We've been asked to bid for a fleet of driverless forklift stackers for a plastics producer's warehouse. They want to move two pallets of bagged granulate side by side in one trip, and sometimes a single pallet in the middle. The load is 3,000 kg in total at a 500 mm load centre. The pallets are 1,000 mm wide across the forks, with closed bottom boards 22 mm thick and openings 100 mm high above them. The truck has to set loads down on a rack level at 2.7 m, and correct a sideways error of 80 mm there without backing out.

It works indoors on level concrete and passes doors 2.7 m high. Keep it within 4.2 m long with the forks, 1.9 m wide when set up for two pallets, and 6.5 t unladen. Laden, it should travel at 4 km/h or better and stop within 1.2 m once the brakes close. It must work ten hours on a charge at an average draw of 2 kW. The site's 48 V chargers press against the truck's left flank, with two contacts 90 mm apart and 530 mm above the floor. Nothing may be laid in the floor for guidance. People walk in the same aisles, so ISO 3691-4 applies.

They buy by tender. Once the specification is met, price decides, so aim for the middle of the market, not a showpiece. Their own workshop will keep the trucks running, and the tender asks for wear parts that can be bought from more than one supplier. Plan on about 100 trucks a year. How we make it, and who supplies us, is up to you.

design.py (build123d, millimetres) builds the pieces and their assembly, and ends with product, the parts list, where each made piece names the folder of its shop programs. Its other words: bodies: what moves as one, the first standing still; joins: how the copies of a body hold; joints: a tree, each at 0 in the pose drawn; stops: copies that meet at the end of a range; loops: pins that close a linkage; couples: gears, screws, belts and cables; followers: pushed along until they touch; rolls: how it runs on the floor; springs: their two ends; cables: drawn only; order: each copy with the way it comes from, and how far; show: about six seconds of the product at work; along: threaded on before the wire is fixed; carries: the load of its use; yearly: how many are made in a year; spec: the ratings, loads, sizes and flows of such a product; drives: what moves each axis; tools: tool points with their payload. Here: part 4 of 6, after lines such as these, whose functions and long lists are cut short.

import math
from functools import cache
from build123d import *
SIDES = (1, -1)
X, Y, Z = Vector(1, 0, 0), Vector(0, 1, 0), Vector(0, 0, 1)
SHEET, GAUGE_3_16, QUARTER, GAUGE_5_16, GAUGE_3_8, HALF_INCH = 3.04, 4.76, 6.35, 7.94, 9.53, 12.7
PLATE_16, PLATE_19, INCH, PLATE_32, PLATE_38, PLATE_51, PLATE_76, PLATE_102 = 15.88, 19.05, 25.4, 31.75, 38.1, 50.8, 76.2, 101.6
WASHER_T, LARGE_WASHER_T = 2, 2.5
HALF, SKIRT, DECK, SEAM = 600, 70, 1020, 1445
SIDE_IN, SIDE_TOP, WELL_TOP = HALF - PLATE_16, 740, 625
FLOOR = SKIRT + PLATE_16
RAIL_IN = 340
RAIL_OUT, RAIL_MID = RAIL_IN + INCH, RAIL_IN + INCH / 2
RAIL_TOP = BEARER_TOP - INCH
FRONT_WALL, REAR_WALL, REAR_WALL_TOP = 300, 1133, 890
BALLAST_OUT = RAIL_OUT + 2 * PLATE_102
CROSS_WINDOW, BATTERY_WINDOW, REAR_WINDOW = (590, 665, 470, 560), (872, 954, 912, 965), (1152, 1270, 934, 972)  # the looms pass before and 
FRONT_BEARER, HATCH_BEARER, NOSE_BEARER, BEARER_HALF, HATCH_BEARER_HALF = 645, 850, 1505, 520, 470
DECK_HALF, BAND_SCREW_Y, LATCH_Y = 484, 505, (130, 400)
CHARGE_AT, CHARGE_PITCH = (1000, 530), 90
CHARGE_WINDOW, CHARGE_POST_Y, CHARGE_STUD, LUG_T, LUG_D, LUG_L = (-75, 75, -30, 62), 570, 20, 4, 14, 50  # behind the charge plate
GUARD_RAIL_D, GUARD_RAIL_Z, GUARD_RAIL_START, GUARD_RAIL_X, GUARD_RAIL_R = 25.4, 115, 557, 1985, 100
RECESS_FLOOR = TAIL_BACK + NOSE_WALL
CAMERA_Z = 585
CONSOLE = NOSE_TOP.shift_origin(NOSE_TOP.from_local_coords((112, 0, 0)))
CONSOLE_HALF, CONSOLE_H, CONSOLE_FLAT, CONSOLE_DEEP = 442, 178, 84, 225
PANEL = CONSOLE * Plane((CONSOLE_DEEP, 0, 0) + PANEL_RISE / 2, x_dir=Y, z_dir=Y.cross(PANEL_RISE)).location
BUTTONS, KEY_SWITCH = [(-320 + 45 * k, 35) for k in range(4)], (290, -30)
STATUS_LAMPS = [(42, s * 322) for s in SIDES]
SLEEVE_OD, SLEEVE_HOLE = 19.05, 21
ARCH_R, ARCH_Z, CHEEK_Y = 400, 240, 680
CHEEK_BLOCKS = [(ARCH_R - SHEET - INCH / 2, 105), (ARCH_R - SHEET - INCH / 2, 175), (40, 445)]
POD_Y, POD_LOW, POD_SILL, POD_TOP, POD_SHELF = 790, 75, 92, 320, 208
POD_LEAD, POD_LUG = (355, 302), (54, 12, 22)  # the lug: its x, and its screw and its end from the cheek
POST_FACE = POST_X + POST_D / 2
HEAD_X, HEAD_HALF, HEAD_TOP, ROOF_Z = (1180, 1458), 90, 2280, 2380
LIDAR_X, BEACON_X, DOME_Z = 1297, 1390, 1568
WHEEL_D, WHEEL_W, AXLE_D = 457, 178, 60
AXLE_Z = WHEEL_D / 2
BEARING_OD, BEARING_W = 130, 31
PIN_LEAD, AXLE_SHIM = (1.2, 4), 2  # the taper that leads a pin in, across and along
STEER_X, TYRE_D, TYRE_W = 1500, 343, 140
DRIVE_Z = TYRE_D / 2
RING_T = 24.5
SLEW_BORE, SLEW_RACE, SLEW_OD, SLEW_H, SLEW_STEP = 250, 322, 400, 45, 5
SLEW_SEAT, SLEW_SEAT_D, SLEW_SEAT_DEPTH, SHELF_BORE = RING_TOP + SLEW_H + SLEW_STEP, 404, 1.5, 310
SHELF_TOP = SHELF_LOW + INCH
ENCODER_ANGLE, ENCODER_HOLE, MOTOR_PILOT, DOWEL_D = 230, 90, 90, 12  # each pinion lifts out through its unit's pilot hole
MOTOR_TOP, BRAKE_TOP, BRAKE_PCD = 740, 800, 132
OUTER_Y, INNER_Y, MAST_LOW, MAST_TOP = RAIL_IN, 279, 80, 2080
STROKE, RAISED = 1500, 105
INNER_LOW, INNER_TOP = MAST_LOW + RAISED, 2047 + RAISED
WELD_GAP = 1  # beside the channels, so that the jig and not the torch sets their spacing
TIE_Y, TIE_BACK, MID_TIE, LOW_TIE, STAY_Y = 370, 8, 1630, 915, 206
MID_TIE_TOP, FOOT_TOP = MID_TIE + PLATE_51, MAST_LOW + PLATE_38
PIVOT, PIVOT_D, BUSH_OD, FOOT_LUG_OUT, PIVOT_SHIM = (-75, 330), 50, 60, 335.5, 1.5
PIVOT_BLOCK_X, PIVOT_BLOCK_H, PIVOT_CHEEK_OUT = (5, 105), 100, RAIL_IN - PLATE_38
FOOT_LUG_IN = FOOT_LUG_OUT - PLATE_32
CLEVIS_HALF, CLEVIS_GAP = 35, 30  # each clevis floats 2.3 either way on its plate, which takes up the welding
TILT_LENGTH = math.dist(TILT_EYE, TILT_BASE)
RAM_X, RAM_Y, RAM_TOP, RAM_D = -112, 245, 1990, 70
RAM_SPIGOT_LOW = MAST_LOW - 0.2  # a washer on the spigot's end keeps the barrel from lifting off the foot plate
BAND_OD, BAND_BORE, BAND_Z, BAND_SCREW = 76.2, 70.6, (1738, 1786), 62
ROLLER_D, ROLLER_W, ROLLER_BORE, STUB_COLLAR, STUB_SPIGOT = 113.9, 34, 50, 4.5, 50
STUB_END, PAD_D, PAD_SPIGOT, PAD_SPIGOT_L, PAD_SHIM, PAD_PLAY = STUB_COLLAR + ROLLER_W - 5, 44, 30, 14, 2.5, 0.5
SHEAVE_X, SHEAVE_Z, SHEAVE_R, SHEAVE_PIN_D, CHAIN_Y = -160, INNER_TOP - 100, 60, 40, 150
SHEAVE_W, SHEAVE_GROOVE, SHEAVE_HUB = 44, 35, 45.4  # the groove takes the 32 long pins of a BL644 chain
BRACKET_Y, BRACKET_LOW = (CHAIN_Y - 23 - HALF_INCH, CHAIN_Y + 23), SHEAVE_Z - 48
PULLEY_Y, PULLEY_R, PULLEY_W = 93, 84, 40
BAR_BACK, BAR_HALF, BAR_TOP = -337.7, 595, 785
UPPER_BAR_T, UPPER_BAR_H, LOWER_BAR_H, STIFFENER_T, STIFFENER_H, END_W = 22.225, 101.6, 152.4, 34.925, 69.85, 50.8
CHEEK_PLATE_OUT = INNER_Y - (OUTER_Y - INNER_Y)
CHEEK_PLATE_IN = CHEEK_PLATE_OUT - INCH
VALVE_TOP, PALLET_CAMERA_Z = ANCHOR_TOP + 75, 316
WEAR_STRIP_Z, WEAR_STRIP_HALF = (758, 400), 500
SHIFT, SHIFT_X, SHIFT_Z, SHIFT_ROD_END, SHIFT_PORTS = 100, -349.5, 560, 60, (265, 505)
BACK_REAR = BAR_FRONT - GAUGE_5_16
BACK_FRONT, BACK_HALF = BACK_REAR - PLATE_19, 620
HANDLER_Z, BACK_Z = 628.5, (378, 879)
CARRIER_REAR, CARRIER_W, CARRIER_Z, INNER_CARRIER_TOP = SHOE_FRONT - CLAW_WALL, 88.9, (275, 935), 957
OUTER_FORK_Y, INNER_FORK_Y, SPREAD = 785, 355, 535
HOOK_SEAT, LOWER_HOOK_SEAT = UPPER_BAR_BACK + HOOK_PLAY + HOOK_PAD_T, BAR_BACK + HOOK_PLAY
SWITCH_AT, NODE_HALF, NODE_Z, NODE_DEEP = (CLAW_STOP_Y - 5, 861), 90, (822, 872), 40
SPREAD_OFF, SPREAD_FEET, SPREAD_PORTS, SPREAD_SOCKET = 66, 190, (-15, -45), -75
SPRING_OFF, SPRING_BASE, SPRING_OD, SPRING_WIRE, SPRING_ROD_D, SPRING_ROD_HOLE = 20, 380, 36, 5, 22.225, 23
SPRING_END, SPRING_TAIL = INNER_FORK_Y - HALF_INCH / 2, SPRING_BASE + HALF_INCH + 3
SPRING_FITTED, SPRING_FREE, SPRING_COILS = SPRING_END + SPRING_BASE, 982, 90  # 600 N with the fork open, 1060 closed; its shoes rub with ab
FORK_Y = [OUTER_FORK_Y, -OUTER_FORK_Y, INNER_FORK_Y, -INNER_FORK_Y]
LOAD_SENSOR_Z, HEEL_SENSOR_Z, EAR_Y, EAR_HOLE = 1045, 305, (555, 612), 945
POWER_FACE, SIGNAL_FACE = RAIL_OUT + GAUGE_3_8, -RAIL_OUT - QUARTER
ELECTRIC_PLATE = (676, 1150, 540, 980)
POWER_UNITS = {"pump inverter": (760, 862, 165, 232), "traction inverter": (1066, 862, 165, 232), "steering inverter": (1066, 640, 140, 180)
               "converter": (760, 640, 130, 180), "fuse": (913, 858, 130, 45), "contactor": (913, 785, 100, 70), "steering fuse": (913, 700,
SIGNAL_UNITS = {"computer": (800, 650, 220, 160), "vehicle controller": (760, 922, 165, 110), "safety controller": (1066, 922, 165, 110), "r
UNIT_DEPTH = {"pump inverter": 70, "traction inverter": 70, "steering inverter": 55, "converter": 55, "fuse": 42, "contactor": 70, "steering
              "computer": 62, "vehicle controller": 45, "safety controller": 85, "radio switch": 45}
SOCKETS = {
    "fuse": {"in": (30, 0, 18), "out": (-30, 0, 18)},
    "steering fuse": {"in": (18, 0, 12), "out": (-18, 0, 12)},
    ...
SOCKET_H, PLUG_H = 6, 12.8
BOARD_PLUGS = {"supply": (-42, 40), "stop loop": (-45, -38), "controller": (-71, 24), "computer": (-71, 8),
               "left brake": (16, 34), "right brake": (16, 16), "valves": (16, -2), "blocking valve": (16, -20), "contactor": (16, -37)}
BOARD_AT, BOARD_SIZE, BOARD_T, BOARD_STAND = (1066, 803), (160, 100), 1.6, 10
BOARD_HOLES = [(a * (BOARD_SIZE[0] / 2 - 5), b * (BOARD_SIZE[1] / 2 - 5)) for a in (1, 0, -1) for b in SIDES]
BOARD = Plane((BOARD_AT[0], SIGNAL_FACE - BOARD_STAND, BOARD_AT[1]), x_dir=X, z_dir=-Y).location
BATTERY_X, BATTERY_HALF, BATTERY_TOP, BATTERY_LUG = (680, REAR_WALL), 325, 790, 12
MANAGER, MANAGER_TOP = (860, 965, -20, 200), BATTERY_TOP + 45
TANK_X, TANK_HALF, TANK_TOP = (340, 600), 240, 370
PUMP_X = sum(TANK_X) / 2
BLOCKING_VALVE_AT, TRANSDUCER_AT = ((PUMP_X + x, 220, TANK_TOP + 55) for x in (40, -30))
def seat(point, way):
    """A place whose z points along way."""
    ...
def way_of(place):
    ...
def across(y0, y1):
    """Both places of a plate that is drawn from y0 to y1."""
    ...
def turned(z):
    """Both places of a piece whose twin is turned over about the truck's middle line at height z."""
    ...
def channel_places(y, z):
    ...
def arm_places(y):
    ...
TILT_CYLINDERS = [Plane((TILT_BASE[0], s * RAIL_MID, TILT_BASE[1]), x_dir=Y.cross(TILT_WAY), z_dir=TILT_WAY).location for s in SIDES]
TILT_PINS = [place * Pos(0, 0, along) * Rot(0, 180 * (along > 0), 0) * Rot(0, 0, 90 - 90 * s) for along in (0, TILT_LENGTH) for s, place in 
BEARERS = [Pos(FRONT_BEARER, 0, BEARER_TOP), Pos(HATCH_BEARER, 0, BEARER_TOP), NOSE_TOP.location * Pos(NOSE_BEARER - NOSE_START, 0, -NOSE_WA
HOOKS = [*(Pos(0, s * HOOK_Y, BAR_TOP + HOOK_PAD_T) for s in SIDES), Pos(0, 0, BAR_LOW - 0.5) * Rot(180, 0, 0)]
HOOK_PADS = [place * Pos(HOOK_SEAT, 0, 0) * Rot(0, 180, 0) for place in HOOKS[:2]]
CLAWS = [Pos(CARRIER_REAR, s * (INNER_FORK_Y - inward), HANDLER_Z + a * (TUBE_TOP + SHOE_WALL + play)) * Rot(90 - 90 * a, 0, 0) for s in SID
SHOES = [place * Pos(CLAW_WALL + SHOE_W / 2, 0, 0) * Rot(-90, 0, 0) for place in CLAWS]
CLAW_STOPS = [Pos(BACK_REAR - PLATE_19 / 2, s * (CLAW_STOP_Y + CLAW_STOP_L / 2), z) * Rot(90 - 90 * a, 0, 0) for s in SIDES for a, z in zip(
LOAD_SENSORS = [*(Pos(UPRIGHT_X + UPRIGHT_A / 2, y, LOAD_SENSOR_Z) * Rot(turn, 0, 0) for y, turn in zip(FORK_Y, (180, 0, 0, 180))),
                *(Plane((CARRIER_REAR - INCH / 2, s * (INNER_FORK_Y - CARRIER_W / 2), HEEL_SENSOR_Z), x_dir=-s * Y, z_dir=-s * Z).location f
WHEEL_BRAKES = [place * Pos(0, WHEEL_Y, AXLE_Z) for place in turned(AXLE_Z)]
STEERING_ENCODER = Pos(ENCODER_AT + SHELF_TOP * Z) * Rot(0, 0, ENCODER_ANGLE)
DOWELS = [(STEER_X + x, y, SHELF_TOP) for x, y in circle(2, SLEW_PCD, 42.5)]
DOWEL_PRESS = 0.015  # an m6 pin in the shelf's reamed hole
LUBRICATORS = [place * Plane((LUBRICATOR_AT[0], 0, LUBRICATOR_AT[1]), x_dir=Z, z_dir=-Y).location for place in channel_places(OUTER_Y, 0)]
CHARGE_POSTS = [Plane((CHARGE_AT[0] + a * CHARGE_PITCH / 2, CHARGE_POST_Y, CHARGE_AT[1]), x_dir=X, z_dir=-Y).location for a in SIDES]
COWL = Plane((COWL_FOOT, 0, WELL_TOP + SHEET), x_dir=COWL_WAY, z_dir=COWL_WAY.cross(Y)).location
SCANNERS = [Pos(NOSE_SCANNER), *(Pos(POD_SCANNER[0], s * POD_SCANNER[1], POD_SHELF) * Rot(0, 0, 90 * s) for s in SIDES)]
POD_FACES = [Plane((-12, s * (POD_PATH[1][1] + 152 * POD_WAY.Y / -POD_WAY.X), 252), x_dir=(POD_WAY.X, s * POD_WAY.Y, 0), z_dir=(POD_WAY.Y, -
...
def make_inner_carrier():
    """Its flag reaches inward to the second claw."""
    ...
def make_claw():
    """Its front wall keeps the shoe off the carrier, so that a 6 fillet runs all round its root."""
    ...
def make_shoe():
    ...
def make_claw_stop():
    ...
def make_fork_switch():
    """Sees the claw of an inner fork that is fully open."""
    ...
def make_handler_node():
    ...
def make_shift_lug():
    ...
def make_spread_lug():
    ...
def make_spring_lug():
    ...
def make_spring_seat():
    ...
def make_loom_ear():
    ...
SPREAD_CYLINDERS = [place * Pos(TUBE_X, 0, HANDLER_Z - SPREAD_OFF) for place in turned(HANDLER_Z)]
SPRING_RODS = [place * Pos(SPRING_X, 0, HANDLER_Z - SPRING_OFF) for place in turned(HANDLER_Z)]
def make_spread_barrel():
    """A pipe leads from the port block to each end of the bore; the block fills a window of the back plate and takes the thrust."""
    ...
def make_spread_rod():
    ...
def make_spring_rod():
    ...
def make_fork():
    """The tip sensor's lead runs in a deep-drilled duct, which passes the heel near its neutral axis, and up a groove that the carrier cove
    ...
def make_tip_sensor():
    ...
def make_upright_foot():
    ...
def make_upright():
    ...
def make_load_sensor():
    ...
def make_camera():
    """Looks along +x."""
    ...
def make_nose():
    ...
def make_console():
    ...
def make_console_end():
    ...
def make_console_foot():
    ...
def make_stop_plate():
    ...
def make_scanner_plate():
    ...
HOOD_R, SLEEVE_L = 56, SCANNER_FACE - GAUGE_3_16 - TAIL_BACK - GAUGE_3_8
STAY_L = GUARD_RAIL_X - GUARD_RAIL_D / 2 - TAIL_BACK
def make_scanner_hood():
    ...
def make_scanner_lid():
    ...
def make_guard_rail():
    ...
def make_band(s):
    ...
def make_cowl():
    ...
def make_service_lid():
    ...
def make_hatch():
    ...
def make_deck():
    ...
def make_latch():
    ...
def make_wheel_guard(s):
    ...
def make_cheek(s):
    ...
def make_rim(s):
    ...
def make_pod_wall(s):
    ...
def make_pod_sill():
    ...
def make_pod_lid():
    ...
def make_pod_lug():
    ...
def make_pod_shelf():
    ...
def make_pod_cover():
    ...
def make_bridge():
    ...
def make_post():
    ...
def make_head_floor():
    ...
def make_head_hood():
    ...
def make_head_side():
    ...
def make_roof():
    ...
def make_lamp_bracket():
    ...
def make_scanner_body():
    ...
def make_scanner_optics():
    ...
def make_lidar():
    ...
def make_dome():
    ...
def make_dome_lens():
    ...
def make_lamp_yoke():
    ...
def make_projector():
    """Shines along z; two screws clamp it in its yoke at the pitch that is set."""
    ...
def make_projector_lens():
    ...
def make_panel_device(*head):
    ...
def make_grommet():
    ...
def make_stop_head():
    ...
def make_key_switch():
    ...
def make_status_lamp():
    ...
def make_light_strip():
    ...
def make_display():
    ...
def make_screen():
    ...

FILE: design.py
# ---------------------------------------------------------------- supply, hydraulics and controls

def make_battery():
    middle = sum(BATTERY_X) / 2
    with BuildPart() as battery:
        slab("z", FLOOR, BATTERY_TOP, rect(*BATTERY_X, -BATTERY_HALF, BATTERY_HALF, 12))
        slab("z", BATTERY_TOP, MANAGER_TOP, rect(*MANAGER, 8))  # battery manager, with the one plug that all its leads end in
        for s in SIDES:
            slab("x", REAR_WALL - BATTERY_LUG, REAR_WALL, rect(s * 190, s * 300, BATTERY_TOP - 20, BATTERY_TOP + 70, 10))
            slab("y", s * 300, s * (300 + BATTERY_LUG), rect(middle - 40, middle + 40, BATTERY_TOP - 30, BATTERY_TOP + 70, 25))  # lifting eye
            bore([(middle, s * 300, BATTERY_TOP + 35)], s * Y, 30, BATTERY_LUG)
        clear("battery")
    return battery.part


def make_tank():
    with BuildPart() as tank:
        slab("z", FLOOR, FLOOR + 6, rect(*TANK_X, -TANK_HALF - 48, TANK_HALF + 48, 10))
        slab("z", FLOOR + 6, TANK_TOP, rect(*TANK_X, -TANK_HALF, TANK_HALF, 20))
        boss([(PUMP_X + 40, -175, TANK_TOP)], Z, 80, 90)  # return filter
        boss([(PUMP_X - 70, -175, TANK_TOP)], Z, 45, 40)  # filler and breather
        clear("power unit")
        tap_blind("valve block")
    return tank.part


def make_pump_motor():
    with BuildPart() as motor:
        lathe((0, TANK_TOP), (100, TANK_TOP), (100, TANK_TOP + 14), (60, TANK_TOP + 16), (60, TANK_TOP + 60), (92, TANK_TOP + 70), (92, 720, 10), (0, 720), at=(PUMP_X + 20, 0, 0))
        block(PUMP_X - 20, PUMP_X + 60, 80, 115, 525, 600)  # terminal block
    return motor.part


def make_valve_block():
    with BuildPart() as valves:
        block(PUMP_X - 108, PUMP_X + 108, 145, 195, TANK_TOP, TANK_TOP + 12)
        block(PUMP_X - 80, PUMP_X + 80, 120, 220, TANK_TOP, TANK_TOP + 95)
        boss([(PUMP_X + x, 170, TANK_TOP + 95) for x in (-57, -19, 19, 57)], Z, 34, 55)  # lift, lower, tilt and handler solenoids
        boss([BLOCKING_VALVE_AT], Y, 34, 45)
        bore([TRANSDUCER_AT], -Y, 14, 16)
        clear("valve block")
    return valves.part


def make_transducer():
    with BuildPart() as transducer:
        lathe((0, -12), (6.2, -12), (7, -11), (7, 0), (10, 0), (10, 44), (6, 45), (6, 55), (0, 55))
        with BuildSketch():
            RegularPolygon(11, 6, major_radius=False)
        extrude(amount=10)
    return transducer.part


def make_charge_plate():
    """A collar round each post reaches through the side plate, and a rib stands between the poles."""
    x, z = CHARGE_AT
    posts = [place.position for place in CHARGE_POSTS]
    with BuildPart() as plate:
        slab("y", HALF, HALF + 10, rect(x - 100, x + 100, z - 130, z + 130, 8))
        slab("y", HALF + 10, HALF + 18, rect(x - 92, x + 92, z - 100, z + 100, 8))
        boss([post + 2 * Y for post in posts], Y, 32, HALF - CHARGE_POST_Y)
        block(x - 2, x + 2, CHARGE_POST_Y - CHARGE_STUD - 5, HALF, z - 22, z + LUG_L)
        bore(posts, Y, 20, HALF + 18 - CHARGE_POST_Y)
        clear("charge plate")
    return plate.part


def make_charge_contact():
    """Stands on the shoulder of its post, with the M10 stud along z."""
    back = CHARGE_POST_Y - HALF - 18
    with BuildPart() as contact:
        slab("z", back - 3, back, rect(-22, 22, -80, 80, 6))
        lathe((0, back), (10, back), (10, 0), (5, 0), (5, CHARGE_STUD - 1), (4, CHARGE_STUD), (0, CHARGE_STUD))
    return contact.part


def make_cable_lug():
    with BuildPart() as lug:
        slab("z", 0, LUG_T, outline((-11, -12, 10), (11, -12, 10), (11, 16), (5, 26), (-5, 26), (-11, 16)))
        boss([(0, 22, LUG_D / 2 + 0.5)], Y, LUG_D, LUG_L - 22)
        bore([(0, 0, 0)], Z, 10.5, LUG_T)
    return lug.part


def make_power_plate():
    with BuildPart() as plate:
        slab("y", RAIL_OUT, POWER_FACE, rect(*ELECTRIC_PLATE, 10))
        slab("y", RAIL_OUT, POWER_FACE, rect(*BATTERY_WINDOW[:3], RAIL_TOP + 20, 14), Mode.SUBTRACT)
        clear("far electric plate")
        tap(*POWER_UNITS)
    return plate.part


def make_signal_plate():
    with BuildPart() as plate:
        slab("y", -RAIL_OUT, SIGNAL_FACE, rect(*ELECTRIC_PLATE, 10))
        clear("near electric plate")
        tap(*SIGNAL_UNITS)
        tap("board", past=20)
    return plate.part


def unit_place(name):
    s, (x, z, *_) = (1, POWER_UNITS[name]) if name in POWER_UNITS else (-1, SIGNAL_UNITS[name])
    return Plane((x, POWER_FACE if s > 0 else SIGNAL_FACE, z), x_dir=-s * X, z_dir=s * Y).location


def socket(name, key):
    """The mouth of a socket, in the truck."""
    x, z, _ = SOCKETS[name][key]
    return unit_place(name).position + way_of(unit_place(name)) * (UNIT_DEPTH[name] + SOCKET_H) + (x, 0, z)


def make_unit(name):
    """A boxed electrical unit on its mounting flange."""
    _, _, w, h = {**POWER_UNITS, **SIGNAL_UNITS}[name]
    flange = 8 if name in POWER_UNITS else 4
    with BuildPart() as unit:
        slab("z", 0, flange, rect(-w / 2, w / 2, -h / 2, h / 2, 5))
        slab("z", flange, UNIT_DEPTH[name], rect(19 - w / 2, w / 2 - 19, 2 - h / 2, h / 2 - 2, 6))
        for k in range(-3, 4) if name in ("computer", "converter") else ():
            block(k * w / 11 - 3, k * w / 11 + 3, 25 - h / 2, h / 2 - 25, UNIT_DEPTH[name] - 10, UNIT_DEPTH[name], Mode.SUBTRACT)
        for key, (_, _, d) in SOCKETS.get(name, {}).items():
            boss([(unit_place(name).inverse() * Pos(socket(name, key))).position], -Z, d, SOCKET_H)
        clear(name, frame=unit_place(name))
    return unit.part


def make_stop_board():
    w, h = BOARD_SIZE
    with BuildPart() as board:
        slab("z", 0, BOARD_T, rect(-w / 2, w / 2, -h / 2, h / 2))
        bore([(*p, 0) for p in BOARD_HOLES], Z, 3.2, BOARD_T)
        bore([Vector(BOARD_PLUGS["supply"]) + (a * 8.02, -3.175) for a in SIDES], Z, 3, BOARD_T)  # for the pegs of the Mega-Fit socket
    return board.part


def make_board_spacer():
    with BuildPart() as spacer:
        with BuildSketch():
            RegularPolygon(2.75, 6, major_radius=False)
        extrude(amount=-BOARD_STAND)
        boss([(0, 0, -BOARD_STAND)], -Z, 3, 6)
        bore([(0, 0, 0)], -Z, 3, 7)
    return spacer.part


# ---------------------------------------------------------------- standard screws and nuts

@cache
def make_screw(kind):
    d, length = size_of(kind)
    r, tip = d / 2, min(0.6, 0.12 * d)
    shank = [(0, -length), (r - tip, -length), (r, tip - length)]
    key = {3: 2.5, 4: 3, 5: 4, 6: 5, 8: 6, 10: 8, 12: 10, 16: 14}.get(d)
    with BuildPart() as screw:
        if kind.startswith("Hex"):
            flats, top = {10: (16, 6.4), 12: (18, 7.5), 20: (30, 12.5)}[d]
            lathe(*shank, (r, 0), (0, 0))
            with BuildSketch():
                RegularPolygon(flats / 2, 6, major_radius=False)
            extrude(amount=top)
            return screw.part
        if kind.startswith("Cap"):
            head, top = {3: 5.5, 4: 7, 5: 8.5, 6: 10, 8: 13, 10: 16, 12: 18, 16: 24}[d] / 2, d
            lathe(*shank, (r, 0), (head, 0), (head, 0.9 * d), (head - 0.1 * d, d), (0, d))
        elif kind.startswith("Button"):
            head, top, key = {3: 5.7, 5: 9.5, 6: 10.5, 8: 14}[d] / 2, 0.55 * d, {3: 2, 5: 3, 6: 4, 8: 5}[d]
            lathe(*shank, (r, 0), (head, 0), (head, 0.15 * top), (0.8 * head, 0.65 * top), (0.45 * head, top), (0, top))
        elif kind.startswith("Flat"):
            top, key = 0, {6: 4, 10: 6, 12: 8}[d]
            lathe(*shank, (r, -0.62 * d), (1.12 * d, 0), (0, 0))
        else:
            top, key = 0, r
            lathe(*shank, (r, 0), (0, 0))
        with BuildSketch(Plane.XY.offset(top)):
            RegularPolygon(key / 2, 6, major_radius=False)
        extrude(amount=-0.4 * d, mode=Mode.SUBTRACT)
    return screw.part


def make_dowel():
    r = (DOWEL_D + DOWEL_PRESS) / 2
    with BuildPart() as dowel:
        lathe((0, 0), (r - 1.2, 0), (r, 1.2), (r, 38.8), (r - 1.2, 40), (0, 40))
    return dowel.part


def make_nut(d, flats, height):
    with BuildPart() as nut:
        with BuildSketch():
            RegularPolygon(flats / 2, 6, major_radius=False)
            Circle(d / 2, mode=Mode.SUBTRACT)
        extrude(amount=height)
    return nut.part


PANEL_NUTS = [place * seat((0, 0, -t), -Z) for devices in PANEL_DEVICES.values() for place, t in devices]
ANCHOR_NUTS = [seat((x, y, z), way) for x, y, low, top in ANCHOR_SEATS for z, way in ((top, Z), (low, -Z))]
SHEAVES = [Pos(SHEAVE_X, s * CHAIN_Y, SHEAVE_Z) for s in SIDES]

if __name__ == "__main__":
    assembly = Compound(children=[
        Location() * make_floor(),  # Floor plate-1
        *[place * piece for piece in [make_rail()] for place in across(RAIL_IN, RAIL_OUT)],  # Rail
        *[place * make_pivot_block() for place in across(PIVOT_CHEEK_OUT, RAIL_IN)],  # Pivot block
        *[place * make_pivot_cheek() for place in across(PIVOT_CHEEK_OUT - PLATE_16, PIVOT_CHEEK_OUT)],  # Pivot cheek
        Location() * make_side_plate(1),  # Left side plate-1
        Location() * make_side_plate(-1),  # Right side plate-1
        Location() * make_front_wall(),  # Front wall-1
        *[place * make_well_wall() for place in across(RAIL_OUT, SIDE_IN)],  # Well wall
        Location() * make_rear_wall(),  # Rear wall-1
        Location() * make_shelf(),  # Drive shelf-1
        *[place * make_steering_stop() for place in STEERING_STOPS],  # Steering stop
        Location() * make_tail_plate(),  # Tail plate-1
        Location() * make_service_door(),  # Service door-1
        *[Pos(x, s * HALF, z) * Rot(90 - 90 * s, 0, 0) * make_cheek_block() for s in SIDES for x, z in CHEEK_BLOCKS],  # Cheek block
        *[place * make_ballast(0) for place in across(RAIL_OUT, RAIL_OUT + PLATE_102)],  # Inner ballast
        *[place * make_ballast(1) for place in across(RAIL_OUT + PLATE_102, BALLAST_OUT)],  # Outer ballast
        *[place * make_bearer() for place in BEARERS[::2]],  # Bearer
        BEARERS[1] * make_bearer(HATCH_BEARER_HALF),  # Hatch bearer-1
        *[place * make_pin("axle") for place in pin_places("axle")],  # Axle
        *[place * make_pin("pivot") for place in pin_places("pivot")],  # Pivot pin
        *[place * make_pin("sheave") for place in pin_places("sheave")],  # Sheave pin
        *[place * make_keeper() for place in KEEPERS],  # Keeper plate
        *[place * make_nipple() for place in NIPPLES],  # Grease nipple
        *[place * make_wheel_hub() for place in WHEELS],  # Load wheel hub
        *[place * make_tyre(WHEEL_D, WHEEL_W, 45) for place in WHEELS],  # Load wheel tyre
        *[place * make_ring(AXLE_D, 82, BEARING_W, 1) for place in WHEEL_BEARINGS],  # Wheel bearing inner
        *[place * make_ring(82.1, BEARING_OD, BEARING_W, 1) for place in WHEEL_BEARINGS],  # Wheel bearing outer
        *[place * seat((0, -MID_SPACER_L / 2, 0), Y) * make_ring(SPACER_BORE, SPACER_OD, MID_SPACER_L, 0.5) for place in WHEELS],  # Bearing spacer
        *[seat((0, s * RAIL_OUT, AXLE_Z), s * Y) * make_ring(SPACER_BORE, SPACER_OD, END_SPACER_L, 0.5) for s in SIDES],  # Wheel spacer
        *[seat((0, s * (RAIL_OUT + END_SPACER_L), AXLE_Z), s * Y) * make_ring(AXLE_D + 0.2, 75, AXLE_SHIM) for s in SIDES],  # Axle shim
        *[place * make_wheel_brake() for place in WHEEL_BRAKES],  # Wheel brake
        *[place * make_wheel_disc() for place in WHEEL_BRAKES],  # Wheel brake disc
        Location() * make_gearbox_case(),  # Gearbox case-1
        Location() * make_gearbox_input(),  # Gearbox input-1
        Location() * make_gearbox_layshaft(),  # Gearbox layshaft-1
        Location() * make_gearbox_output(),  # Gearbox output-1
        Location() * make_drive_rim(),  # Drive wheel rim-1
        Pos(STEER_X, 0, DRIVE_Z) * make_tyre(TYRE_D, TYRE_W, 36),  # Drive wheel tyre-1
        RING_GEAR * make_ring_gear(),  # Ring gear-1
        PINION * make_pinion(),  # Steering pinion-1
        Location() * make_slewing_inner(),  # Slewing inner ring-1
        Location() * make_slewing_outer(),  # Slewing outer ring-1
        *[seat(point, -Z) * make_dowel() for point in DOWELS],  # Dowel
        Location() * make_stator(),  # Traction stator-1
        Location() * make_rotor(),  # Traction rotor-1
        Location() * make_brake_body(),  # Brake body-1
        Location() * make_brake_disc(),  # Brake disc-1
        Location() * make_encoder(),  # Traction encoder-1
        STEERING_MOTOR * make_steering_case(),  # Steering motor-1
        PINION * make_steering_shaft(),  # Steering shaft-1
        PINION * make_key(),  # Pinion key-1
        PINION * seat((0, 0, 0), -Z) * make_ring(10.5, 30, LARGE_WASHER_T),  # Pinion washer-1
        STEERING_ENCODER * make_steering_encoder(),  # Steering encoder-1
        STEERING_ENCODER * make_encoder_pinion(),  # Encoder pinion-1
        Location() * make_loop_clamp(),  # Loop clamp-1
        *[place * make_outer_channel() for place in channel_places(OUTER_Y, MAST_LOW)],  # Outer channel
        *[place * make_lubricator() for place in LUBRICATORS],  # Lubricator
        *[place * make_inner_channel() for place in channel_places(INNER_Y, INNER_LOW)],  # Inner channel
        Location() * make_top_tie(),  # Top tie-1
        Location() * make_middle_tie(),  # Middle tie-1
        Location() * make_low_tie(),  # Low tie-1
        *[place * make_tie_stay() for place in across(STAY_Y, STAY_Y)],  # Tie stay
        *[place * make_tilt_lug() for place in across(OUTER_Y, OUTER_Y + INCH)],  # Tilt lug
        *[place * make_foot_lug() for place in across(FOOT_LUG_IN, FOOT_LUG_OUT)],  # Foot lug
        *[seat((PIVOT[0], s * FOOT_LUG_OUT, PIVOT[1]), s * Y) * make_pivot_bush() for s in SIDES],  # Pivot bush
        *[seat((PIVOT[0], s * RAIL_IN, PIVOT[1]), -s * Y) * make_ring(PIVOT_D + 0.2, 63, PIVOT_SHIM) for s in SIDES],  # Pivot shim
        *[place * make_tilt_bush() for place in TILT_BUSHES],  # Tilt bush
        Location() * make_foot_plate(),  # Foot plate-1
        Location() * make_mast_head(),  # Mast head-1
        WIRE_EYE * make_eye_bolt(),  # Wire eye-1
        Pos(0, 0, INNER_LOW) * make_inner_tie(),  # Inner tie-1
        *[place * make_head_knee() for place in HEAD_KNEES],  # Head knee
        *[Pos(0, s * y - (s < 0) * HALF_INCH, 0) * make_sheave_bracket() for s in SIDES for y in BRACKET_Y],  # Sheave bracket
        *[place * seat((0, -SHEAVE_HUB / 2, 0), Y) * make_ring(SHEAVE_PIN_D, 72, SHEAVE_HUB, 1) for place in SHEAVES],  # Sheave inner ring
        *[place * make_sheave() for place in SHEAVES],  # Chain sheave
        *[seat((SHEAVE_X, s * PULLEY_Y, SHEAVE_Z), Y) * make_hose_pulley() for s in SIDES],  # Hose pulley

        *[place * make_roller_stub() for place in STUBS],  # Roller stub
        *[place * Pos(0, 0, STUB_COLLAR) * make_ring(ROLLER_BORE, 76, ROLLER_W - 1, 1) for place in STUBS],  # Roller inner ring
        *[place * Pos(0, 0, STUB_COLLAR) * make_ring(76.1, ROLLER_D, ROLLER_W, 1) for place in STUBS],  # Mast roller
        *[place * Pos(0, 0, STUB_END) * make_ring(PAD_SPIGOT + 0.2, 42, PAD_SHIM) for place in STUBS],  # Pad shim
        *[place * Pos(0, 0, STUB_END + PAD_SHIM) * make_side_pad() for place in STUBS],  # Side pad
        *[place * make_ram_barrel() for place in RAMS],  # Lift barrel
        *[place * make_ram_rod() for place in RAMS],  # Lift rod
        *[place * Pos(0, 0, BAND_Z[0]) * make_ram_band() for place in RAMS],  # Ram band
        *[place * make_band_foot() for place in RAMS],  # Band foot
        *[place * seat((0, 0, RAM_SPIGOT_LOW), -Z) * make_ring(10.5, 30, LARGE_WASHER_T) for place in RAMS],  # Ram washer
        *[place * make_tilt_barrel() for place in TILT_CYLINDERS],  # Tilt barrel
        *[place * make_tilt_rod() for place in TILT_CYLINDERS],  # Tilt rod
        *[place * make_clevis_pin() for place in TILT_PINS],  # Clevis pin
        *[Pos(x, y, top) * make_chain_anchor() for x, y, _, top in ANCHOR_SEATS],  # Chain anchor
        *[place * make_nut(20, 30, 18) for place in ANCHOR_NUTS],  # Anchor nut
        CLAMPS[0] * make_clamp(12),  # Hose clamp-1
        CLAMPS[1] * make_clamp(7),  # Cable clamp-1
        Pos(RAM_X + 5, 0, FOOT_TOP) * make_height_encoder(),  # Height encoder-1
        Pos(-22, 0, LOW_TIE + PLATE_38) * make_inclinometer(),  # Inclinometer-1
        Location() * make_upper_bar(),  # Upper carriage bar-1
        Location() * make_bar_stiffener(),  # Bar stiffener-1
        Location() * make_lower_bar(),  # Lower carriage bar-1
        *[place * make_carriage_end() for place in across(BAR_HALF - END_W, BAR_HALF)],  # Carriage end
        *[place * make_roller_plate() for place in across(CHEEK_PLATE_IN, CHEEK_PLATE_OUT)],  # Roller plate
        *[place * make_carriage_stop() for place in across(CHEEK_PLATE_IN - PLATE_19, CHEEK_PLATE_IN)],  # Carriage stop
        Location() * make_anchor_plate(),  # Anchor plate-1
        *[Pos(0, 0, z - WEAR_STRIP_Z[0]) * make_wear_strip() for z in WEAR_STRIP_Z],  # Wear strip
        Location() * make_carriage_valve(),  # Carriage valve-1
        SHIFT_CYLINDER * make_shift_barrel(),  # Shift barrel-1
        SHIFT_CYLINDER * make_shift_rod(),  # Shift rod-1
        Location() * make_back_plate(),  # Back plate-1
        *[place * make_hook() for place in HOOKS[:2]],  # Hook
        *[place * make_hook_pad() for place in HOOK_PADS],  # Hook pad
        HOOKS[2] * make_hook(LOWER_HOOK_SEAT),  # Lower hook-1
        *[place * make_guide_tube() for place in arm_places(0)],  # Guide tube
        *[place * make_tail_tube() for place in arm_places(0)],  # Tail tube
        *[place * Pos(WELD_GAP, 0, 0) * make_tube_plug() for place in arm_places(0)],  # Tube plug
        *[place * make_liner() for place in arm_places(0)],  # Liner
        *[place * make_guide_shim() for place in GUIDE_SHIMS],  # Guide shim
        *[place * make_end_post() for place in across(BACK_HALF, BACK_HALF + PLATE_19)],  # End post
        *[place * make_arm() for place in arm_places(OUTER_FORK_Y)],  # Arm
        *[place * make_neck() for place in arm_places(OUTER_FORK_Y)],  # Arm neck
        Pos(0, OUTER_FORK_Y, 0) * make_carrier(1),  # Left carrier-1
        Pos(0, -OUTER_FORK_Y, 0) * make_carrier(-1),  # Right carrier-1
        *[place * make_inner_carrier() for place in INNER_CARRIERS],  # Inner carrier
        *[place * make_claw() for place in CLAWS],  # Claw
        *[place * make_shoe() for place in SHOES],  # Shoe
        *[place * make_claw_stop() for place in CLAW_STOPS],  # Claw stop
        *[Pos(BACK_REAR, s * SWITCH_AT[0], SWITCH_AT[1]) * make_fork_switch() for s in SIDES],  # Fork switch
        Location() * make_handler_node(),  # Handler node-1
        Pos(BACK_REAR, SHIFT_ROD_END - INCH / 2, SHIFT_Z) * make_shift_lug(),  # Shift lug-1
        *[Pos(CARRIER_REAR, s * OUTER_FORK_Y, HANDLER_Z - s * SPREAD_OFF) * make_spread_lug() for s in SIDES],  # Spread lug
        *[Pos(CARRIER_REAR, s * INNER_FORK_Y, HANDLER_Z - s * SPRING_OFF) * make_spring_lug() for s in SIDES],  # Spring lug
        *[Pos(BACK_FRONT, -s * (SPRING_BASE + HALF_INCH / 2), HANDLER_Z - s * SPRING_OFF) * Rot(0, 0, 180) * make_spring_seat() for s in SIDES],  # Spring seat
        *[place * make_loom_ear() for place in across(*EAR_Y)],  # Loom ear
        *[place * make_spread_barrel() for place in SPREAD_CYLINDERS],  # Spread barrel
        *[place * make_spread_rod() for place in SPREAD_CYLINDERS],  # Spread rod
        *[place * make_spring_rod() for place in SPRING_RODS],  # Spring rod
        *[place * seat((0, -SPRING_BASE, 0), Y) * make_ring(SPRING_OD - 2 * SPRING_WIRE, SPRING_OD, SPRING_FITTED) for place in SPRING_RODS],  # Return spring
        *[place * seat((0, -SPRING_TAIL, 0), -Y) * make_ring(9, 28, 3) for place in SPRING_RODS],  # Stop washer
        *[Pos(0, y, 0) * piece for piece in [make_fork()] for y in FORK_Y],  # Fork
        *[Pos(0, y, 0) * make_tip_sensor() for y in FORK_Y],  # Tip sensor
        *[Pos(0, y, 0) * make_upright_foot() for y in FORK_Y],  # Upright foot
        *[Pos(0, y, 0) * make_upright() for y in FORK_Y],  # Upright
        *[place * make_load_sensor() for place in LOAD_SENSORS],  # Load sensor
        Pos(RECESS_FLOOR, 0, CAMERA_Z) * make_camera(),  # Camera-1
        Pos(BACK_FRONT, 0, PALLET_CAMERA_Z) * Rot(0, 0, 180) * make_camera(),  # Camera-2
        Location() * make_nose(),  # Nose shell-1
        *[place * Pos(0, 0, -WASHER_T) * make_ring(8.4, 24, WASHER_T) for name in ("nose top", "console", "nose foot") for place in SCREWS[name][1]],  # Shell washer
        Location() * make_console(),  # Console-1
        *[CONSOLE.location * place * make_console_end() for place in across(CONSOLE_HALF - SHEET, CONSOLE_HALF)],  # Console end
        *[CONSOLE.location * place * make_console_foot() for place in (Location(), Pos(0, 0, GAUGE_3_8) * Rot(180, 0, 0))],  # Console foot
        *[place * make_stop_plate() for place in STOP_PLATES],  # Stop plate
        Location() * make_scanner_plate(),  # Scanner plate-1
        *[place * Pos(0, 0, -GAUGE_3_16 - SLEEVE_L) * make_ring(CLEARANCE[8], SLEEVE_OD, SLEEVE_L, 0.5) for place in SCREWS["scanner plate"][1]],  # Scanner sleeve
        Location() * make_scanner_hood(),  # Scanner hood-1
        Location() * make_scanner_lid(),  # Scanner lid-1
        Location() * make_guard_rail(),  # Guard rail-1
        *[place * Pos(0, 0, -GUARD_RAIL_D - STAY_L) * make_ring(CLEARANCE[8], SLEEVE_OD, STAY_L, 0.5) for place in SCREWS["rail stays"][1]],  # Rail stay
        Location() * make_band(1),  # Left band-1
        Location() * make_band(-1),  # Right band-1
        Location() * make_cowl(),  # Cowl-1
        COWL * make_service_lid(),  # Service lid-1
        Location() * make_hatch(),  # Battery hatch-1
        Location() * make_deck(),  # Deck-1
        *[Pos(HATCH_BEARER, s * y, DECK) * make_latch() for s in SIDES for y in LATCH_Y],  # Hatch latch
        Location() * make_wheel_guard(1),  # Left wheel guard-1
        Location() * make_wheel_guard(-1),  # Right wheel guard-1
        Location() * make_cheek(1),  # Left cheek-1
        Location() * make_cheek(-1),  # Right cheek-1
        Location() * make_rim(1),  # Left cheek rim-1
        Location() * make_rim(-1),  # Right cheek rim-1
        Location() * make_pod_wall(1),  # Left pod wall-1
        Location() * make_pod_wall(-1),  # Right pod wall-1
        *[place * make_pod_sill() for place in turned((POD_LOW + POD_SILL) / 2)],  # Pod sill
        *[place * make_pod_lid() for place in turned(POD_TOP + SHEET / 2)],  # Pod lid
        *[place * Pos(POD_LUG[0], CHEEK_Y, POD_TOP - PLATE_19 / 2) * make_pod_lug() for place in turned(POD_TOP - PLATE_19 / 2)],  # Pod lug
        *[place * make_pod_shelf() for place in turned(POD_SHELF + GAUGE_3_16 / 2)],  # Pod shelf
        *[place * make_pod_cover() for place in POD_FACES],  # Pod cover
        Location() * make_bridge(),  # Post bridge-1
        Location() * make_post(),  # Post-1
        Location() * make_head_floor(),  # Head floor-1
        Location() * make_head_hood(),  # Head hood-1
        *[place * make_head_side() for place in across(HEAD_HALF - SHEET, HEAD_HALF)],  # Head side
        Location() * make_roof(),  # Lidar roof-1
        Location() * make_lamp_bracket(),  # Lamp bracket-1
        *[place * make_scanner_body() for place in SCANNERS],  # Scanner body
        *[place * make_scanner_optics() for place in SCANNERS],  # Scanner optics
        Pos(LIDAR_X, 0, HEAD_TOP) * make_lidar(),  # Lidar-1
        Plane((POST_FACE, 0, DOME_Z), x_dir=Y, z_dir=X).location * make_dome(),  # Dome camera-1
        Plane((POST_FACE, 0, DOME_Z), x_dir=Y, z_dir=X).location * make_dome_lens(),  # Dome lens-1
        *[place * make_lamp_yoke() for place in PROJECTORS[:3]],  # Projector yoke
        *[place * make_projector() for place in LAMP_HEADS[:3]],  # Line projector
        *[place * make_projector_lens() for place in LAMP_HEADS[:3]],  # Projector lens
        PROJECTORS[3] * make_lamp_yoke(),  # Blue spot yoke-1
        LAMP_HEADS[3] * make_projector(),  # Blue spot-1
        LAMP_HEADS[3] * make_projector_lens(),  # Blue spot lens-1
        *[PANEL * Pos(p) * make_panel_device((14.5, 0), (14.5, 6), (11, 7), (11, 11, 2)) for p in BUTTONS],  # Push button
        PANEL * Pos(KEY_SWITCH) * make_key_switch(),  # Key switch-1
        *[CONSOLE.location * Pos(*p, CONSOLE_H) * make_status_lamp() for p in STATUS_LAMPS],  # Status lamp
        *[place * make_panel_device((24, 0), (24, 6), (17, 14)) for place in STOP_BUTTONS],  # Stop button
        *[place * make_stop_head() for place in STOP_BUTTONS],  # Stop button head
        Pos(BEACON_X, 0, HEAD_TOP) * make_panel_device((28, 0), (28, 8), (26, 9), (26, 52, 5)),  # Beacon-1
        *[place * make_panel_device((16, 0), (16, 6), (12, 8), (11, 76, 3)) for place in AERIALS],  # Aerial
        *[place * make_nut(22, 27, 6) for place in PANEL_NUTS],  # Panel nut
        *[place * make_grommet() for places in FITTINGS["Grommet"].values() for place in places],  # Grommet
        *[place * make_nut(6, 11, 5) for places in FITTINGS["Weld nut"].values() for place in places],  # Weld nut
        *[place * make_light_strip() for place in STRIPS],  # Light strip
        PANEL * make_display(),  # Display-1
        PANEL * make_screen(),  # Display screen-1
        Location() * make_battery(),  # Battery-1
        Location() * make_tank(),  # Oil tank-1
        Location() * make_pump_motor(),  # Pump motor-1
        Location() * make_valve_block(),  # Valve block-1
        seat(TRANSDUCER_AT, Y) * make_transducer(),  # Pressure transducer-1
        Location() * make_charge_plate(),  # Charge plate-1
        *[place * make_charge_contact() for place in CHARGE_POSTS],  # Charge contact
        *[place * make_cable_lug() for place in CHARGE_POSTS],  # Cable lug
        *[place * Pos(0, 0, LUG_T) * make_ring(10.5, 20, WASHER_T) for place in CHARGE_POSTS],  # Terminal washer
        *[place * Pos(0, 0, LUG_T + WASHER_T) * make_nut(10, 16, 8.4) for place in CHARGE_POSTS],  # Terminal nut
        Location() * make_power_plate(),  # Power plate-1
        Location() * make_signal_plate(),  # Signal plate-1
        unit_place("pump inverter") * make_unit("pump inverter"),  # Pump inverter-1
        unit_place("traction inverter") * make_unit("traction inverter"),  # Traction inverter-1
        unit_place("steering inverter") * make_unit("steering inverter"),  # Steering inverter-1
        unit_place("converter") * make_unit("converter"),  # Converter-1
        unit_place("fuse") * make_unit("fuse"),  # Fuse-1
        unit_place("contactor") * make_unit("contactor"),  # Contactor-1
        unit_place("steering fuse") * make_unit("steering fuse"),  # Steering fuse-1
        unit_place("computer") * make_unit("computer"),  # Computer-1
        unit_place("vehicle controller") * make_unit("vehicle controller"),  # Vehicle controller-1
        unit_place("safety controller") * make_unit("safety controller"),  # Safety controller-1
        unit_place("radio switch") * make_unit("radio switch"),  # Radio switch-1
        BOARD * make_stop_board(),  # Stop board-1
        *[BOARD * Pos(p) * make_board_spacer() for p in BOARD_HOLES],  # Board spacer
        *[place * make_screw("Button screw M3x8") for place in seats_of("Button screw M3x8")],  # Button screw M3x8
        *[place * make_screw("Button screw M5x12") for place in seats_of("Button screw M5x12")],  # Button screw M5x12
        *[place * make_screw("Button screw M6x12") for place in seats_of("Button screw M6x12")],  # Button screw M6x12
        *[place * make_screw("Button screw M6x16") for place in seats_of("Button screw M6x16")],  # Button screw M6x16
        *[place * make_screw("Button screw M8x16") for place in seats_of("Button screw M8x16")],  # Button screw M8x16
        *[place * make_screw("Button screw M8x20") for place in seats_of("Button screw M8x20")],  # Button screw M8x20
        *[place * make_screw("Button screw M8x40") for place in seats_of("Button screw M8x40")],  # Button screw M8x40
        *[place * make_screw("Cap screw M3x6") for place in seats_of("Cap screw M3x6")],  # Cap screw M3x6
        *[place * make_screw("Cap screw M3x8") for place in seats_of("Cap screw M3x8")],  # Cap screw M3x8
        *[place * make_screw("Cap screw M3x16") for place in seats_of("Cap screw M3x16")],  # Cap screw M3x16
        *[place * make_screw("Cap screw M4x12") for place in seats_of("Cap screw M4x12")],  # Cap screw M4x12
        *[place * make_screw("Cap screw M5x10") for place in seats_of("Cap screw M5x10")],  # Cap screw M5x10
        *[place * make_screw("Cap screw M5x12") for place in seats_of("Cap screw M5x12")],  # Cap screw M5x12
        *[place * make_screw("Cap screw M5x20") for place in seats_of("Cap screw M5x20")],  # Cap screw M5x20
        *[place * make_screw("Cap screw M5x25") for place in seats_of("Cap screw M5x25")],  # Cap screw M5x25
        *[place * make_screw("Cap screw M6x16") for place in seats_of("Cap screw M6x16")],  # Cap screw M6x16
        *[place * make_screw("Cap screw M6x20") for place in seats_of("Cap screw M6x20")],  # Cap screw M6x20
        *[place * make_screw("Cap screw M6x35") for place in seats_of("Cap screw M6x35")],  # Cap screw M6x35
        *[place * make_screw("Cap screw M6x70") for place in seats_of("Cap screw M6x70")],  # Cap screw M6x70
        *[place * make_screw("Cap screw M8x16") for place in seats_of("Cap screw M8x16")],  # Cap screw M8x16
        *[place * make_screw("Cap screw M8x25") for place in seats_of("Cap screw M8x25")],  # Cap screw M8x25
        *[place * make_screw("Cap screw M8x70") for place in seats_of("Cap screw M8x70")],  # Cap screw M8x70
        *[place * make_screw("Cap screw M8x140") for place in seats_of("Cap screw M8x140")],  # Cap screw M8x140
        *[place * make_screw("Cap screw M10x20") for place in seats_of("Cap screw M10x20")],  # Cap screw M10x20
        *[place * make_screw("Cap screw M10x55") for place in seats_of("Cap screw M10x55")],  # Cap screw M10x55
        *[place * make_screw("Cap screw M12x50") for place in seats_of("Cap screw M12x50")],  # Cap screw M12x50
        *[place * make_screw("Cap screw M12x70") for place in seats_of("Cap screw M12x70")],  # Cap screw M12x70
        *[place * make_screw("Cap screw M16x45") for place in seats_of("Cap screw M16x45")],  # Cap screw M16x45
        *[place * make_screw("Cap screw M16x65") for place in seats_of("Cap screw M16x65")],  # Cap screw M16x65
        *[place * make_screw("Cap screw M16x75") for place in seats_of("Cap screw M16x75")],  # Cap screw M16x75
        *[place * make_screw("Flat screw M6x16") for place in seats_of("Flat screw M6x16")],  # Flat screw M6x16
        *[place * make_screw("Flat screw M10x45") for place in seats_of("Flat screw M10x45")],  # Flat screw M10x45
        *[place * make_screw("Flat screw M12x70") for place in seats_of("Flat screw M12x70")],  # Flat screw M12x70
        *[place * make_screw("Hex bolt M10x20") for place in seats_of("Hex bolt M10x20")],  # Hex bolt M10x20
        *[place * make_screw("Hex bolt M12x35") for place in seats_of("Hex bolt M12x35")],  # Hex bolt M12x35
        *[place * make_screw("Hex bolt M20x230") for place in seats_of("Hex bolt M20x230")],  # Hex bolt M20x230
        *[place * make_screw("Set screw M6x10") for place in seats_of("Set screw M6x10")],  # Set screw M6x10
    ])


# ---------------------------------------------------------------- what product is made from

def copies(name, *numbers):
    return [f"{name}-{n}" for n in numbers or (1,)]


def two(name):
    return copies(name, 1, 2)


def ones(*names, n=1):
    return [f"{name}-{n}" for name in names]


def screws(*names):
    """The names of the copies in these sets."""
    found = []
    for name in names:
        kind, places = SCREWS[name]
        before = sum(len(p) for k, p in list(SCREWS.values())[:list(SCREWS).index(name)] if k == kind)
        found += copies(kind, *range(before + 1, before + len(places) + 1))
    return found


def panel_nuts(panel):
    before = sum(len(devices) for devices in list(PANEL_DEVICES.values())[:list(PANEL_DEVICES).index(panel)])
    return copies("Panel nut", *range(before + 1, before + len(PANEL_DEVICES[panel]) + 1))


def fittings(host, kinds=FITTINGS):
    """The names and places of the fittings in this copy."""
    listed = lambda kind: [(name, place) for name, places in FITTINGS[kind].items() for place in places]
    return {f"{kind}-{n}": place for kind in kinds for n, (name, place) in enumerate(listed(kind), 1) if name == host}


def fitting_steps(*hosts):
    return [put(name, way_of(place), 10) for host in hosts for name, place in fittings(host).items()]

def put(names, way=None, travel=0):
    step = {"put": [names] if isinstance(names, str) else names}
    return step if way is None else {**step, "from": list(Vector(way).normalized()), "travel": travel}


def drive(*names):
    return [put(screws(name), way_of(SCREWS[name][1][0]), size_of(SCREWS[name][0])[1] + 2) for name in names]


def group(name, steps, way, travel):
    return [{"group": name, "steps": steps}, put(f"@{name}", way, travel)]


def panel_steps(panel, *devices):
    """Each device from the front of its panel, and its nut from behind; a nut behind an upright panel comes up from below."""
    steps = []
    for device, nut, (place, _) in zip(devices, panel_nuts(panel), PANEL_DEVICES[panel]):
        way = way_of(place)
        steps += [put(device, way, 45), put(nut, -way, 40) if abs(way.Z) > 0.1 else {"put": [nut], "path": [list(way * -80), [0, 0, -130]]}]
    return steps


def joined(how, first, *others):
    return [[first, other, how] for other in others]


def made(names, material, finish):
    return {name: {"folder": name.lower().replace(" ", "_"), "material": material, "finish": finish} for name in names}


def bought(sold_as, *parts):
    """Each part: its name, finish, material, grams and threads."""
    return {name: {"bought": sold_as, "finish": finish, "material": material, "grams": grams, **({"threads": tapped} if tapped else {})} for name, finish, material, grams, *tapped in parts}


def hinge(name, on, moves, at, axis, **more):
    return {"name": name, "type": "hinge", "on": on, "moves": moves, "at": list(Vector(at)), "axis": list(axis), **more}


def slide(name, on, moves, at, axis, low, high):
    return {**hinge(name, on, moves, at, axis), "type": "slide", "range": [low, high]}


RED, BLACK, PALE, BLUE, DARK = "#d8141e paint", "#1a1b1c paint", "#c9cbca paint", "#1c3a8a paint", "#26282a plastic"
S355, STEEL, ALUMINIUM = "structural steel S355", "steel C45", "aluminium 6061-T6"
HANDS = [(1, 1, "left", "Left", "far"), (2, -1, "right", "Right", "near")]  # copy number, side, and its three names
STEM = thread(22, (0, 0, 0), (0, 0, -18), True, 1.5)
LIFT_RANGE = [-RAISED, STROKE - RAISED]

PIECES = {
    **made(["Floor plate", "Rail", "Pivot block", "Pivot cheek", "Wheel spacer", "Left side plate", "Right side plate", "Front wall", "Well wall", "Rear wall", "Drive shelf", "Steering stop",
            "Tail plate", "Service door", "Cheek block"], S355, RED),
    **made(["Inner ballast", "Outer ballast", "Bearer", "Hatch bearer", "Ram band", "Band foot"], "mild steel S235", BLACK),
    **made(["Axle", "Pivot pin", "Sheave pin"], "alloy steel 42CrMo4", "blackened steel"),
    **made(["Keeper plate", "Bearing spacer"], "mild steel S235", "zinc steel"),
    **made(["Ring gear", "Steering pinion"], STEEL, "blackened steel"),
    **made(["Outer channel", "Inner channel", "Top tie", "Middle tie", "Low tie", "Tie stay", "Tilt lug", "Foot lug", "Foot plate", "Mast head", "Inner tie", "Head knee", "Sheave bracket", "Roller stub",
            "Upper carriage bar", "Bar stiffener", "Lower carriage bar", "Carriage end", "Roller plate", "Carriage stop", "Anchor plate"], S355, BLACK),
    **made(["Pivot bush", "Side pad", "Wear strip", "Hook pad"], "phosphor bronze", "bronze"),
    **made(["Hose pulley", "Liner", "Shoe"], "acetal (POM)", "black plastic"),
    **made(["Back plate", "Guide tube", "Tail tube", "Tube plug", "End post", "Left carrier", "Right carrier", "Inner carrier", "Claw", "Claw stop", "Shift lug", "Spread lug", "Spring lug", "Spring seat",
            "Loom ear"], S355, PALE),
    **made(["Spring rod"], "stainless steel 304", "stainless steel"),
    **made(["Return spring"], "spring steel", "blackened steel"),
    **made(["Hook", "Lower hook"], "ductile iron", PALE),
    **made(["Arm", "Arm neck"], S355, "blackened steel"),
    **made(["Upright", "Upright foot"], "mild steel S235", BLUE),
    **made(["Nose shell"], "ABS", RED),
    **made(["Console", "Console end"], "steel DC01", RED),
    **made(["Console foot"], "mild steel S235", RED),
    **made(["Stop plate", "Scanner hood", "Left band", "Right band", "Cowl", "Service lid", "Battery hatch", "Deck", "Left wheel guard", "Right wheel guard", "Left cheek", "Right cheek", "Left cheek rim",
            "Right cheek rim", "Left pod wall", "Right pod wall", "Pod sill", "Pod lid", "Pod cover", "Head hood", "Head side"], "steel DC01", BLACK),
    **made(["Scanner plate", "Scanner sleeve", "Scanner lid", "Guard rail", "Rail stay", "Pod shelf", "Pod lug", "Post bridge", "Post", "Head floor", "Lidar roof", "Lamp bracket"], "mild steel S235", BLACK),
    **made(["Power plate", "Signal plate"], ALUMINIUM, "aluminium"),
    **made(["Stop board"], "FR4", "green plastic"),
    **bought("bolt-on sensor fork ISO 2330, 76 x 45 x 1070, 1000 kg at 500, bent and upset from flat bar, quenched and tempered",
             ("Fork", BLUE, "alloy steel 42CrMo4", 41000, *threads("upright 1", GAUGE_3_8, Pos(0, FORK_Y[0], 0)))),
    **bought("polyurethane load wheel 457 x 178, 5000 kg", ("Load wheel hub", BLACK, "cast iron", 38000), ("Load wheel tyre", "black rubber", "TPU", 12000)),
    **bought("sealed ball bearing 6312-2RS, 60 x 130 x 31", ("Wheel bearing inner", "steel", "bearing steel 100Cr6", 550), ("Wheel bearing outer", "steel", "bearing steel 100Cr6", 1150)),
    **bought("spring-applied wheel brake 24 V 40 W, 900 N m, with release screws", ("Wheel brake", "zinc steel", STEEL, 22000, *threads("far wheel brake", PLATE_16, WHEEL_BRAKES[0])), ("Wheel brake disc", "blackened steel", STEEL, 2400)),
    **bought("shim rings DIN 988 60 x 75, a set of about 2 picked at assembly", ("Axle shim", "steel", STEEL, 25)),
    **bought("shim rings DIN 988 50 x 63, a set of about 1.5 picked at assembly", ("Pivot shim", "steel", STEEL, 13)),
    **bought("shim rings DIN 988 30 x 42, a set of about 2.5 picked at assembly", ("Pad shim", "steel", STEEL, 13)),
    **bought("laminated shim strip 45 x 993, peeled to about 2.5 at assembly", ("Guide shim", "stainless steel", "stainless steel 304", 880)),
    **bought("grease nipple DIN 71412 A M6", ("Grease nipple", "zinc steel", STEEL, 3, thread(6, (0, 0, 0), (0, 0, -5.5), True))),
    **bought("flanged grease nipple 50 x 16", ("Lubricator", "zinc steel", STEEL, 18)),
    **bought("hardened slotted spring bush DIN 1498 25 x 32 x 25, with grease groove", ("Tilt bush", "blackened steel", "spring steel", 60)),
    "Dowel": {"bought": "ISO2338 12x40"},
    **bought("helical and spiral bevel wheel gearbox 30:1, oil filled", ("Gearbox case", "#3a3d40 paint", "cast iron", 42000, *threads("motor", 12), *threads("slewing inner", SLEW_H - 16 + RING_T)),
             ("Gearbox input", "steel", STEEL, 700), ("Gearbox layshaft", "steel", STEEL, 7000), ("Gearbox output", "steel", STEEL, 12000, *threads("drive wheel", 15))),
    **bought("polyurethane drive wheel 343 x 140", ("Drive wheel rim", BLACK, "cast iron", 15000), ("Drive wheel tyre", "black rubber", "TPU", 5500)),
    **bought("sealed four-point slewing bearing 250 x 400 x 50", ("Slewing inner ring", "steel", STEEL, 10500), ("Slewing outer ring", "steel", STEEL, 14500, *threads("slewing outer", SHELF_TOP - SLEW_SEAT))),
    **bought("AC traction motor 48 V 6 kW 2500 rpm", ("Traction stator", "aluminium", ALUMINIUM, 30000, *threads("brake", BRAKE_TOP - 4 - MOTOR_TOP)), ("Traction rotor", "steel", STEEL, 17000)),
    **bought("spring-applied brake 24 V 30 W, 16 N m, with release screws", ("Brake body", "zinc steel", STEEL, 5200, *threads("encoder", 4)), ("Brake disc", "blackened steel", STEEL, 500)),
    **bought("two-channel safety encoder 24 V, hollow shaft", ("Traction encoder", DARK, ALUMINIUM, 300)),
    **bought("servo gear motor 48 V 600 W, planetary 70:1, absolute encoder", ("Steering motor", BLACK, ALUMINIUM, 7500), ("Steering shaft", "steel", STEEL, 900, *threads("pinion end", LARGE_WASHER_T, PINION))),
    **bought("large washer ISO 7093, 10.5 x 30 x 2.5", *((name, "zinc steel", "mild steel S235", 12) for name in ("Pinion washer", "Ram washer"))),
    **bought("parallel key DIN 6885 8 x 7 x 40", ("Pinion key", "steel", STEEL, 17)),
    **bought("geared two-channel safety encoder 24 V, multi-turn absolute, pinion module 4 x 20 teeth", ("Steering encoder", DARK, ALUMINIUM, 900), ("Encoder pinion", "black plastic", "PA6", 110)),
    **bought("split clamp for six cables", ("Loop clamp", "black plastic", "PA6", 170)),
    **bought("leaf chain sheave with sealed bearing 40 x 128 x 44", ("Sheave inner ring", "steel", "bearing steel 100Cr6", 950), ("Chain sheave", "blackened steel", "bearing steel 100Cr6", 1800)),
    **bought("sealed mast roller bearing 50 x 114 x 34", ("Roller inner ring", "steel", "bearing steel 100Cr6", 620), ("Mast roller", "steel", "bearing steel 100Cr6", 1460)),
    **bought("single-acting lift cylinder 60/45 x 1500 with burst valve, 20 MPa", ("Lift barrel", BLACK, S355, 19000, *threads("ram feet", LARGE_WASHER_T, RAMS[0], slice(1))),
             ("Lift rod", "chrome", STEEL, 24000, *threads("ram heads", PLATE_38, RAMS[0], slice(1)))),
    **bought("double-acting tilt cylinder 70/35 x 64 with holding valve, 20 MPa",
             ("Tilt barrel", BLACK, S355, 9500, *(thread(8, (0, s * CLEVIS_HALF, 32), (0, s * CLEVIS_GAP / 2, 32)) for s in SIDES)),
             ("Tilt rod", "blackened steel", STEEL, 5000, *(thread(8, (0, s * CLEVIS_HALF, TILT_LENGTH - 32), (0, s * CLEVIS_GAP / 2, TILT_LENGTH - 32)) for s in SIDES))),
    **bought("hardened clevis pin 25 x 70 with flag and grease way", ("Clevis pin", "zinc steel", STEEL, 365, thread(6, (0, -CLEVIS_HALF, 0), (0, NIPPLE_THREAD - CLEVIS_HALF, 0)))),
    **bought("leaf chain anchor M20 for BL644", ("Chain anchor", "zinc steel", STEEL, 520, thread(20, (0, 0, 40), (0, 0, -100), True))),
    "Anchor nut": {"bought": "ISO4032 M20"},
    **bought("two-channel draw-wire encoder 4 m, 24 V, CANopen safety", ("Height encoder", "aluminium", ALUMINIUM, 1300)),
    **bought("eye bolt DIN 580 M6", ("Wire eye", "zinc steel", STEEL, 30, thread(6, (0, 0, 0), (0, 0, -13), True))),
    **bought("inclinometer 24 V, CAN", ("Inclinometer", DARK, "PBT-GF30", 150)),
    **bought("proportional valve block 24 V with CAN node, 20 MPa, with 12 MPa relief valves on the cap sides", ("Carriage valve", "zinc steel", STEEL, 4500)),
    **bought("double-acting side-shift cylinder 55/25 x 200 with built-in position transducer, 20 MPa",
             ("Shift barrel", BLACK, S355, 4000, *threads("shift base", END_W, SHIFT_CYLINDER)), ("Shift rod", "chrome", STEEL, 1650, *threads("shift rod", INCH, SHIFT_CYLINDER))),
    **bought("double-acting foot-mounted cylinder 40/25 x 535 with built-in position transducer, 20 MPa",
             ("Spread barrel", PALE, S355, 5400), ("Spread rod", "chrome", STEEL, 2600, *threads("far spread rod", INCH, SPREAD_CYLINDERS[0]))),
    **bought("flat inductive proximity switch 24 V, 8 mm", ("Fork switch", DARK, "PBT-GF30", 30)),
    **bought("CAN input node 24 V, IP67, eight sockets", ("Handler node", DARK, "PBT-GF30", 400)),
    **bought("photoelectric fork tip sensor 8 x 35, 24 V", ("Tip sensor", "chrome", "stainless steel 304", 12)),
    **bought("large washer ISO 7094, 9 x 28 x 3", ("Stop washer", "zinc steel", "mild steel S235", 13)),
    **bought("large washer ISO 7093, 8.4 x 24 x 2", ("Shell washer", "zinc steel", "mild steel S235", 6)),
    **bought("hexagon weld nut DIN 929 M6", ("Weld nut", BLACK, "mild steel S235", 3, thread(6, (0, 0, 0), (0, 0, 5)))),
    **bought("twin clamp for 12 mm hoses", ("Hose clamp", "aluminium", ALUMINIUM, 110)),
    **bought("twin clamp for 7 mm cables", ("Cable clamp", "aluminium", ALUMINIUM, 125)),
    **bought("push-in rubber grommet 20 x 16 x 8", ("Grommet", "black rubber", "rubber EPDM", 2)),
    **bought("photoelectric sensor 24 V", ("Load sensor", DARK, "PBT-GF30", 40)),
    **bought("3D camera 24 V 8 W, Ethernet", ("Camera", "#3c3e42 paint", ALUMINIUM, 450)),
    **bought("T-handle captive screw M8 x 20", ("Hatch latch", "chrome", "stainless steel 304", 60, thread(8, (0, 0, 0), (0, 0, -20), True))),
    **bought("safety laser scanner 24 V 4 W, 275 degrees, 10 m", ("Scanner body", "#e6c619 paint", ALUMINIUM, 650, *threads("nose scanner", GAUGE_3_16, SCANNERS[0])), ("Scanner optics", "#101012 plastic", "PC", 150)),
    **bought("3D navigation lidar 24 V 12 W, IP67", ("Lidar", "#2c2f33 paint", ALUMINIUM, 900, *threads("lidar", SHEET, Pos(LIDAR_X, 0, HEAD_TOP)))),
    **bought("dome camera 24 V 4 W", ("Dome camera", "white plastic", "PC", 280), ("Dome lens", "#101012 plastic", "PC", 20)),
    **bought("red LED line projector 24 V 10 W in a yoke", ("Projector yoke", BLACK, ALUMINIUM, 90, thread(8, (0, 0, 0), (0, 0, 13))), ("Line projector", BLACK, ALUMINIUM, 320), ("Projector lens", "#ff2a2a plastic", "PC", 30)),
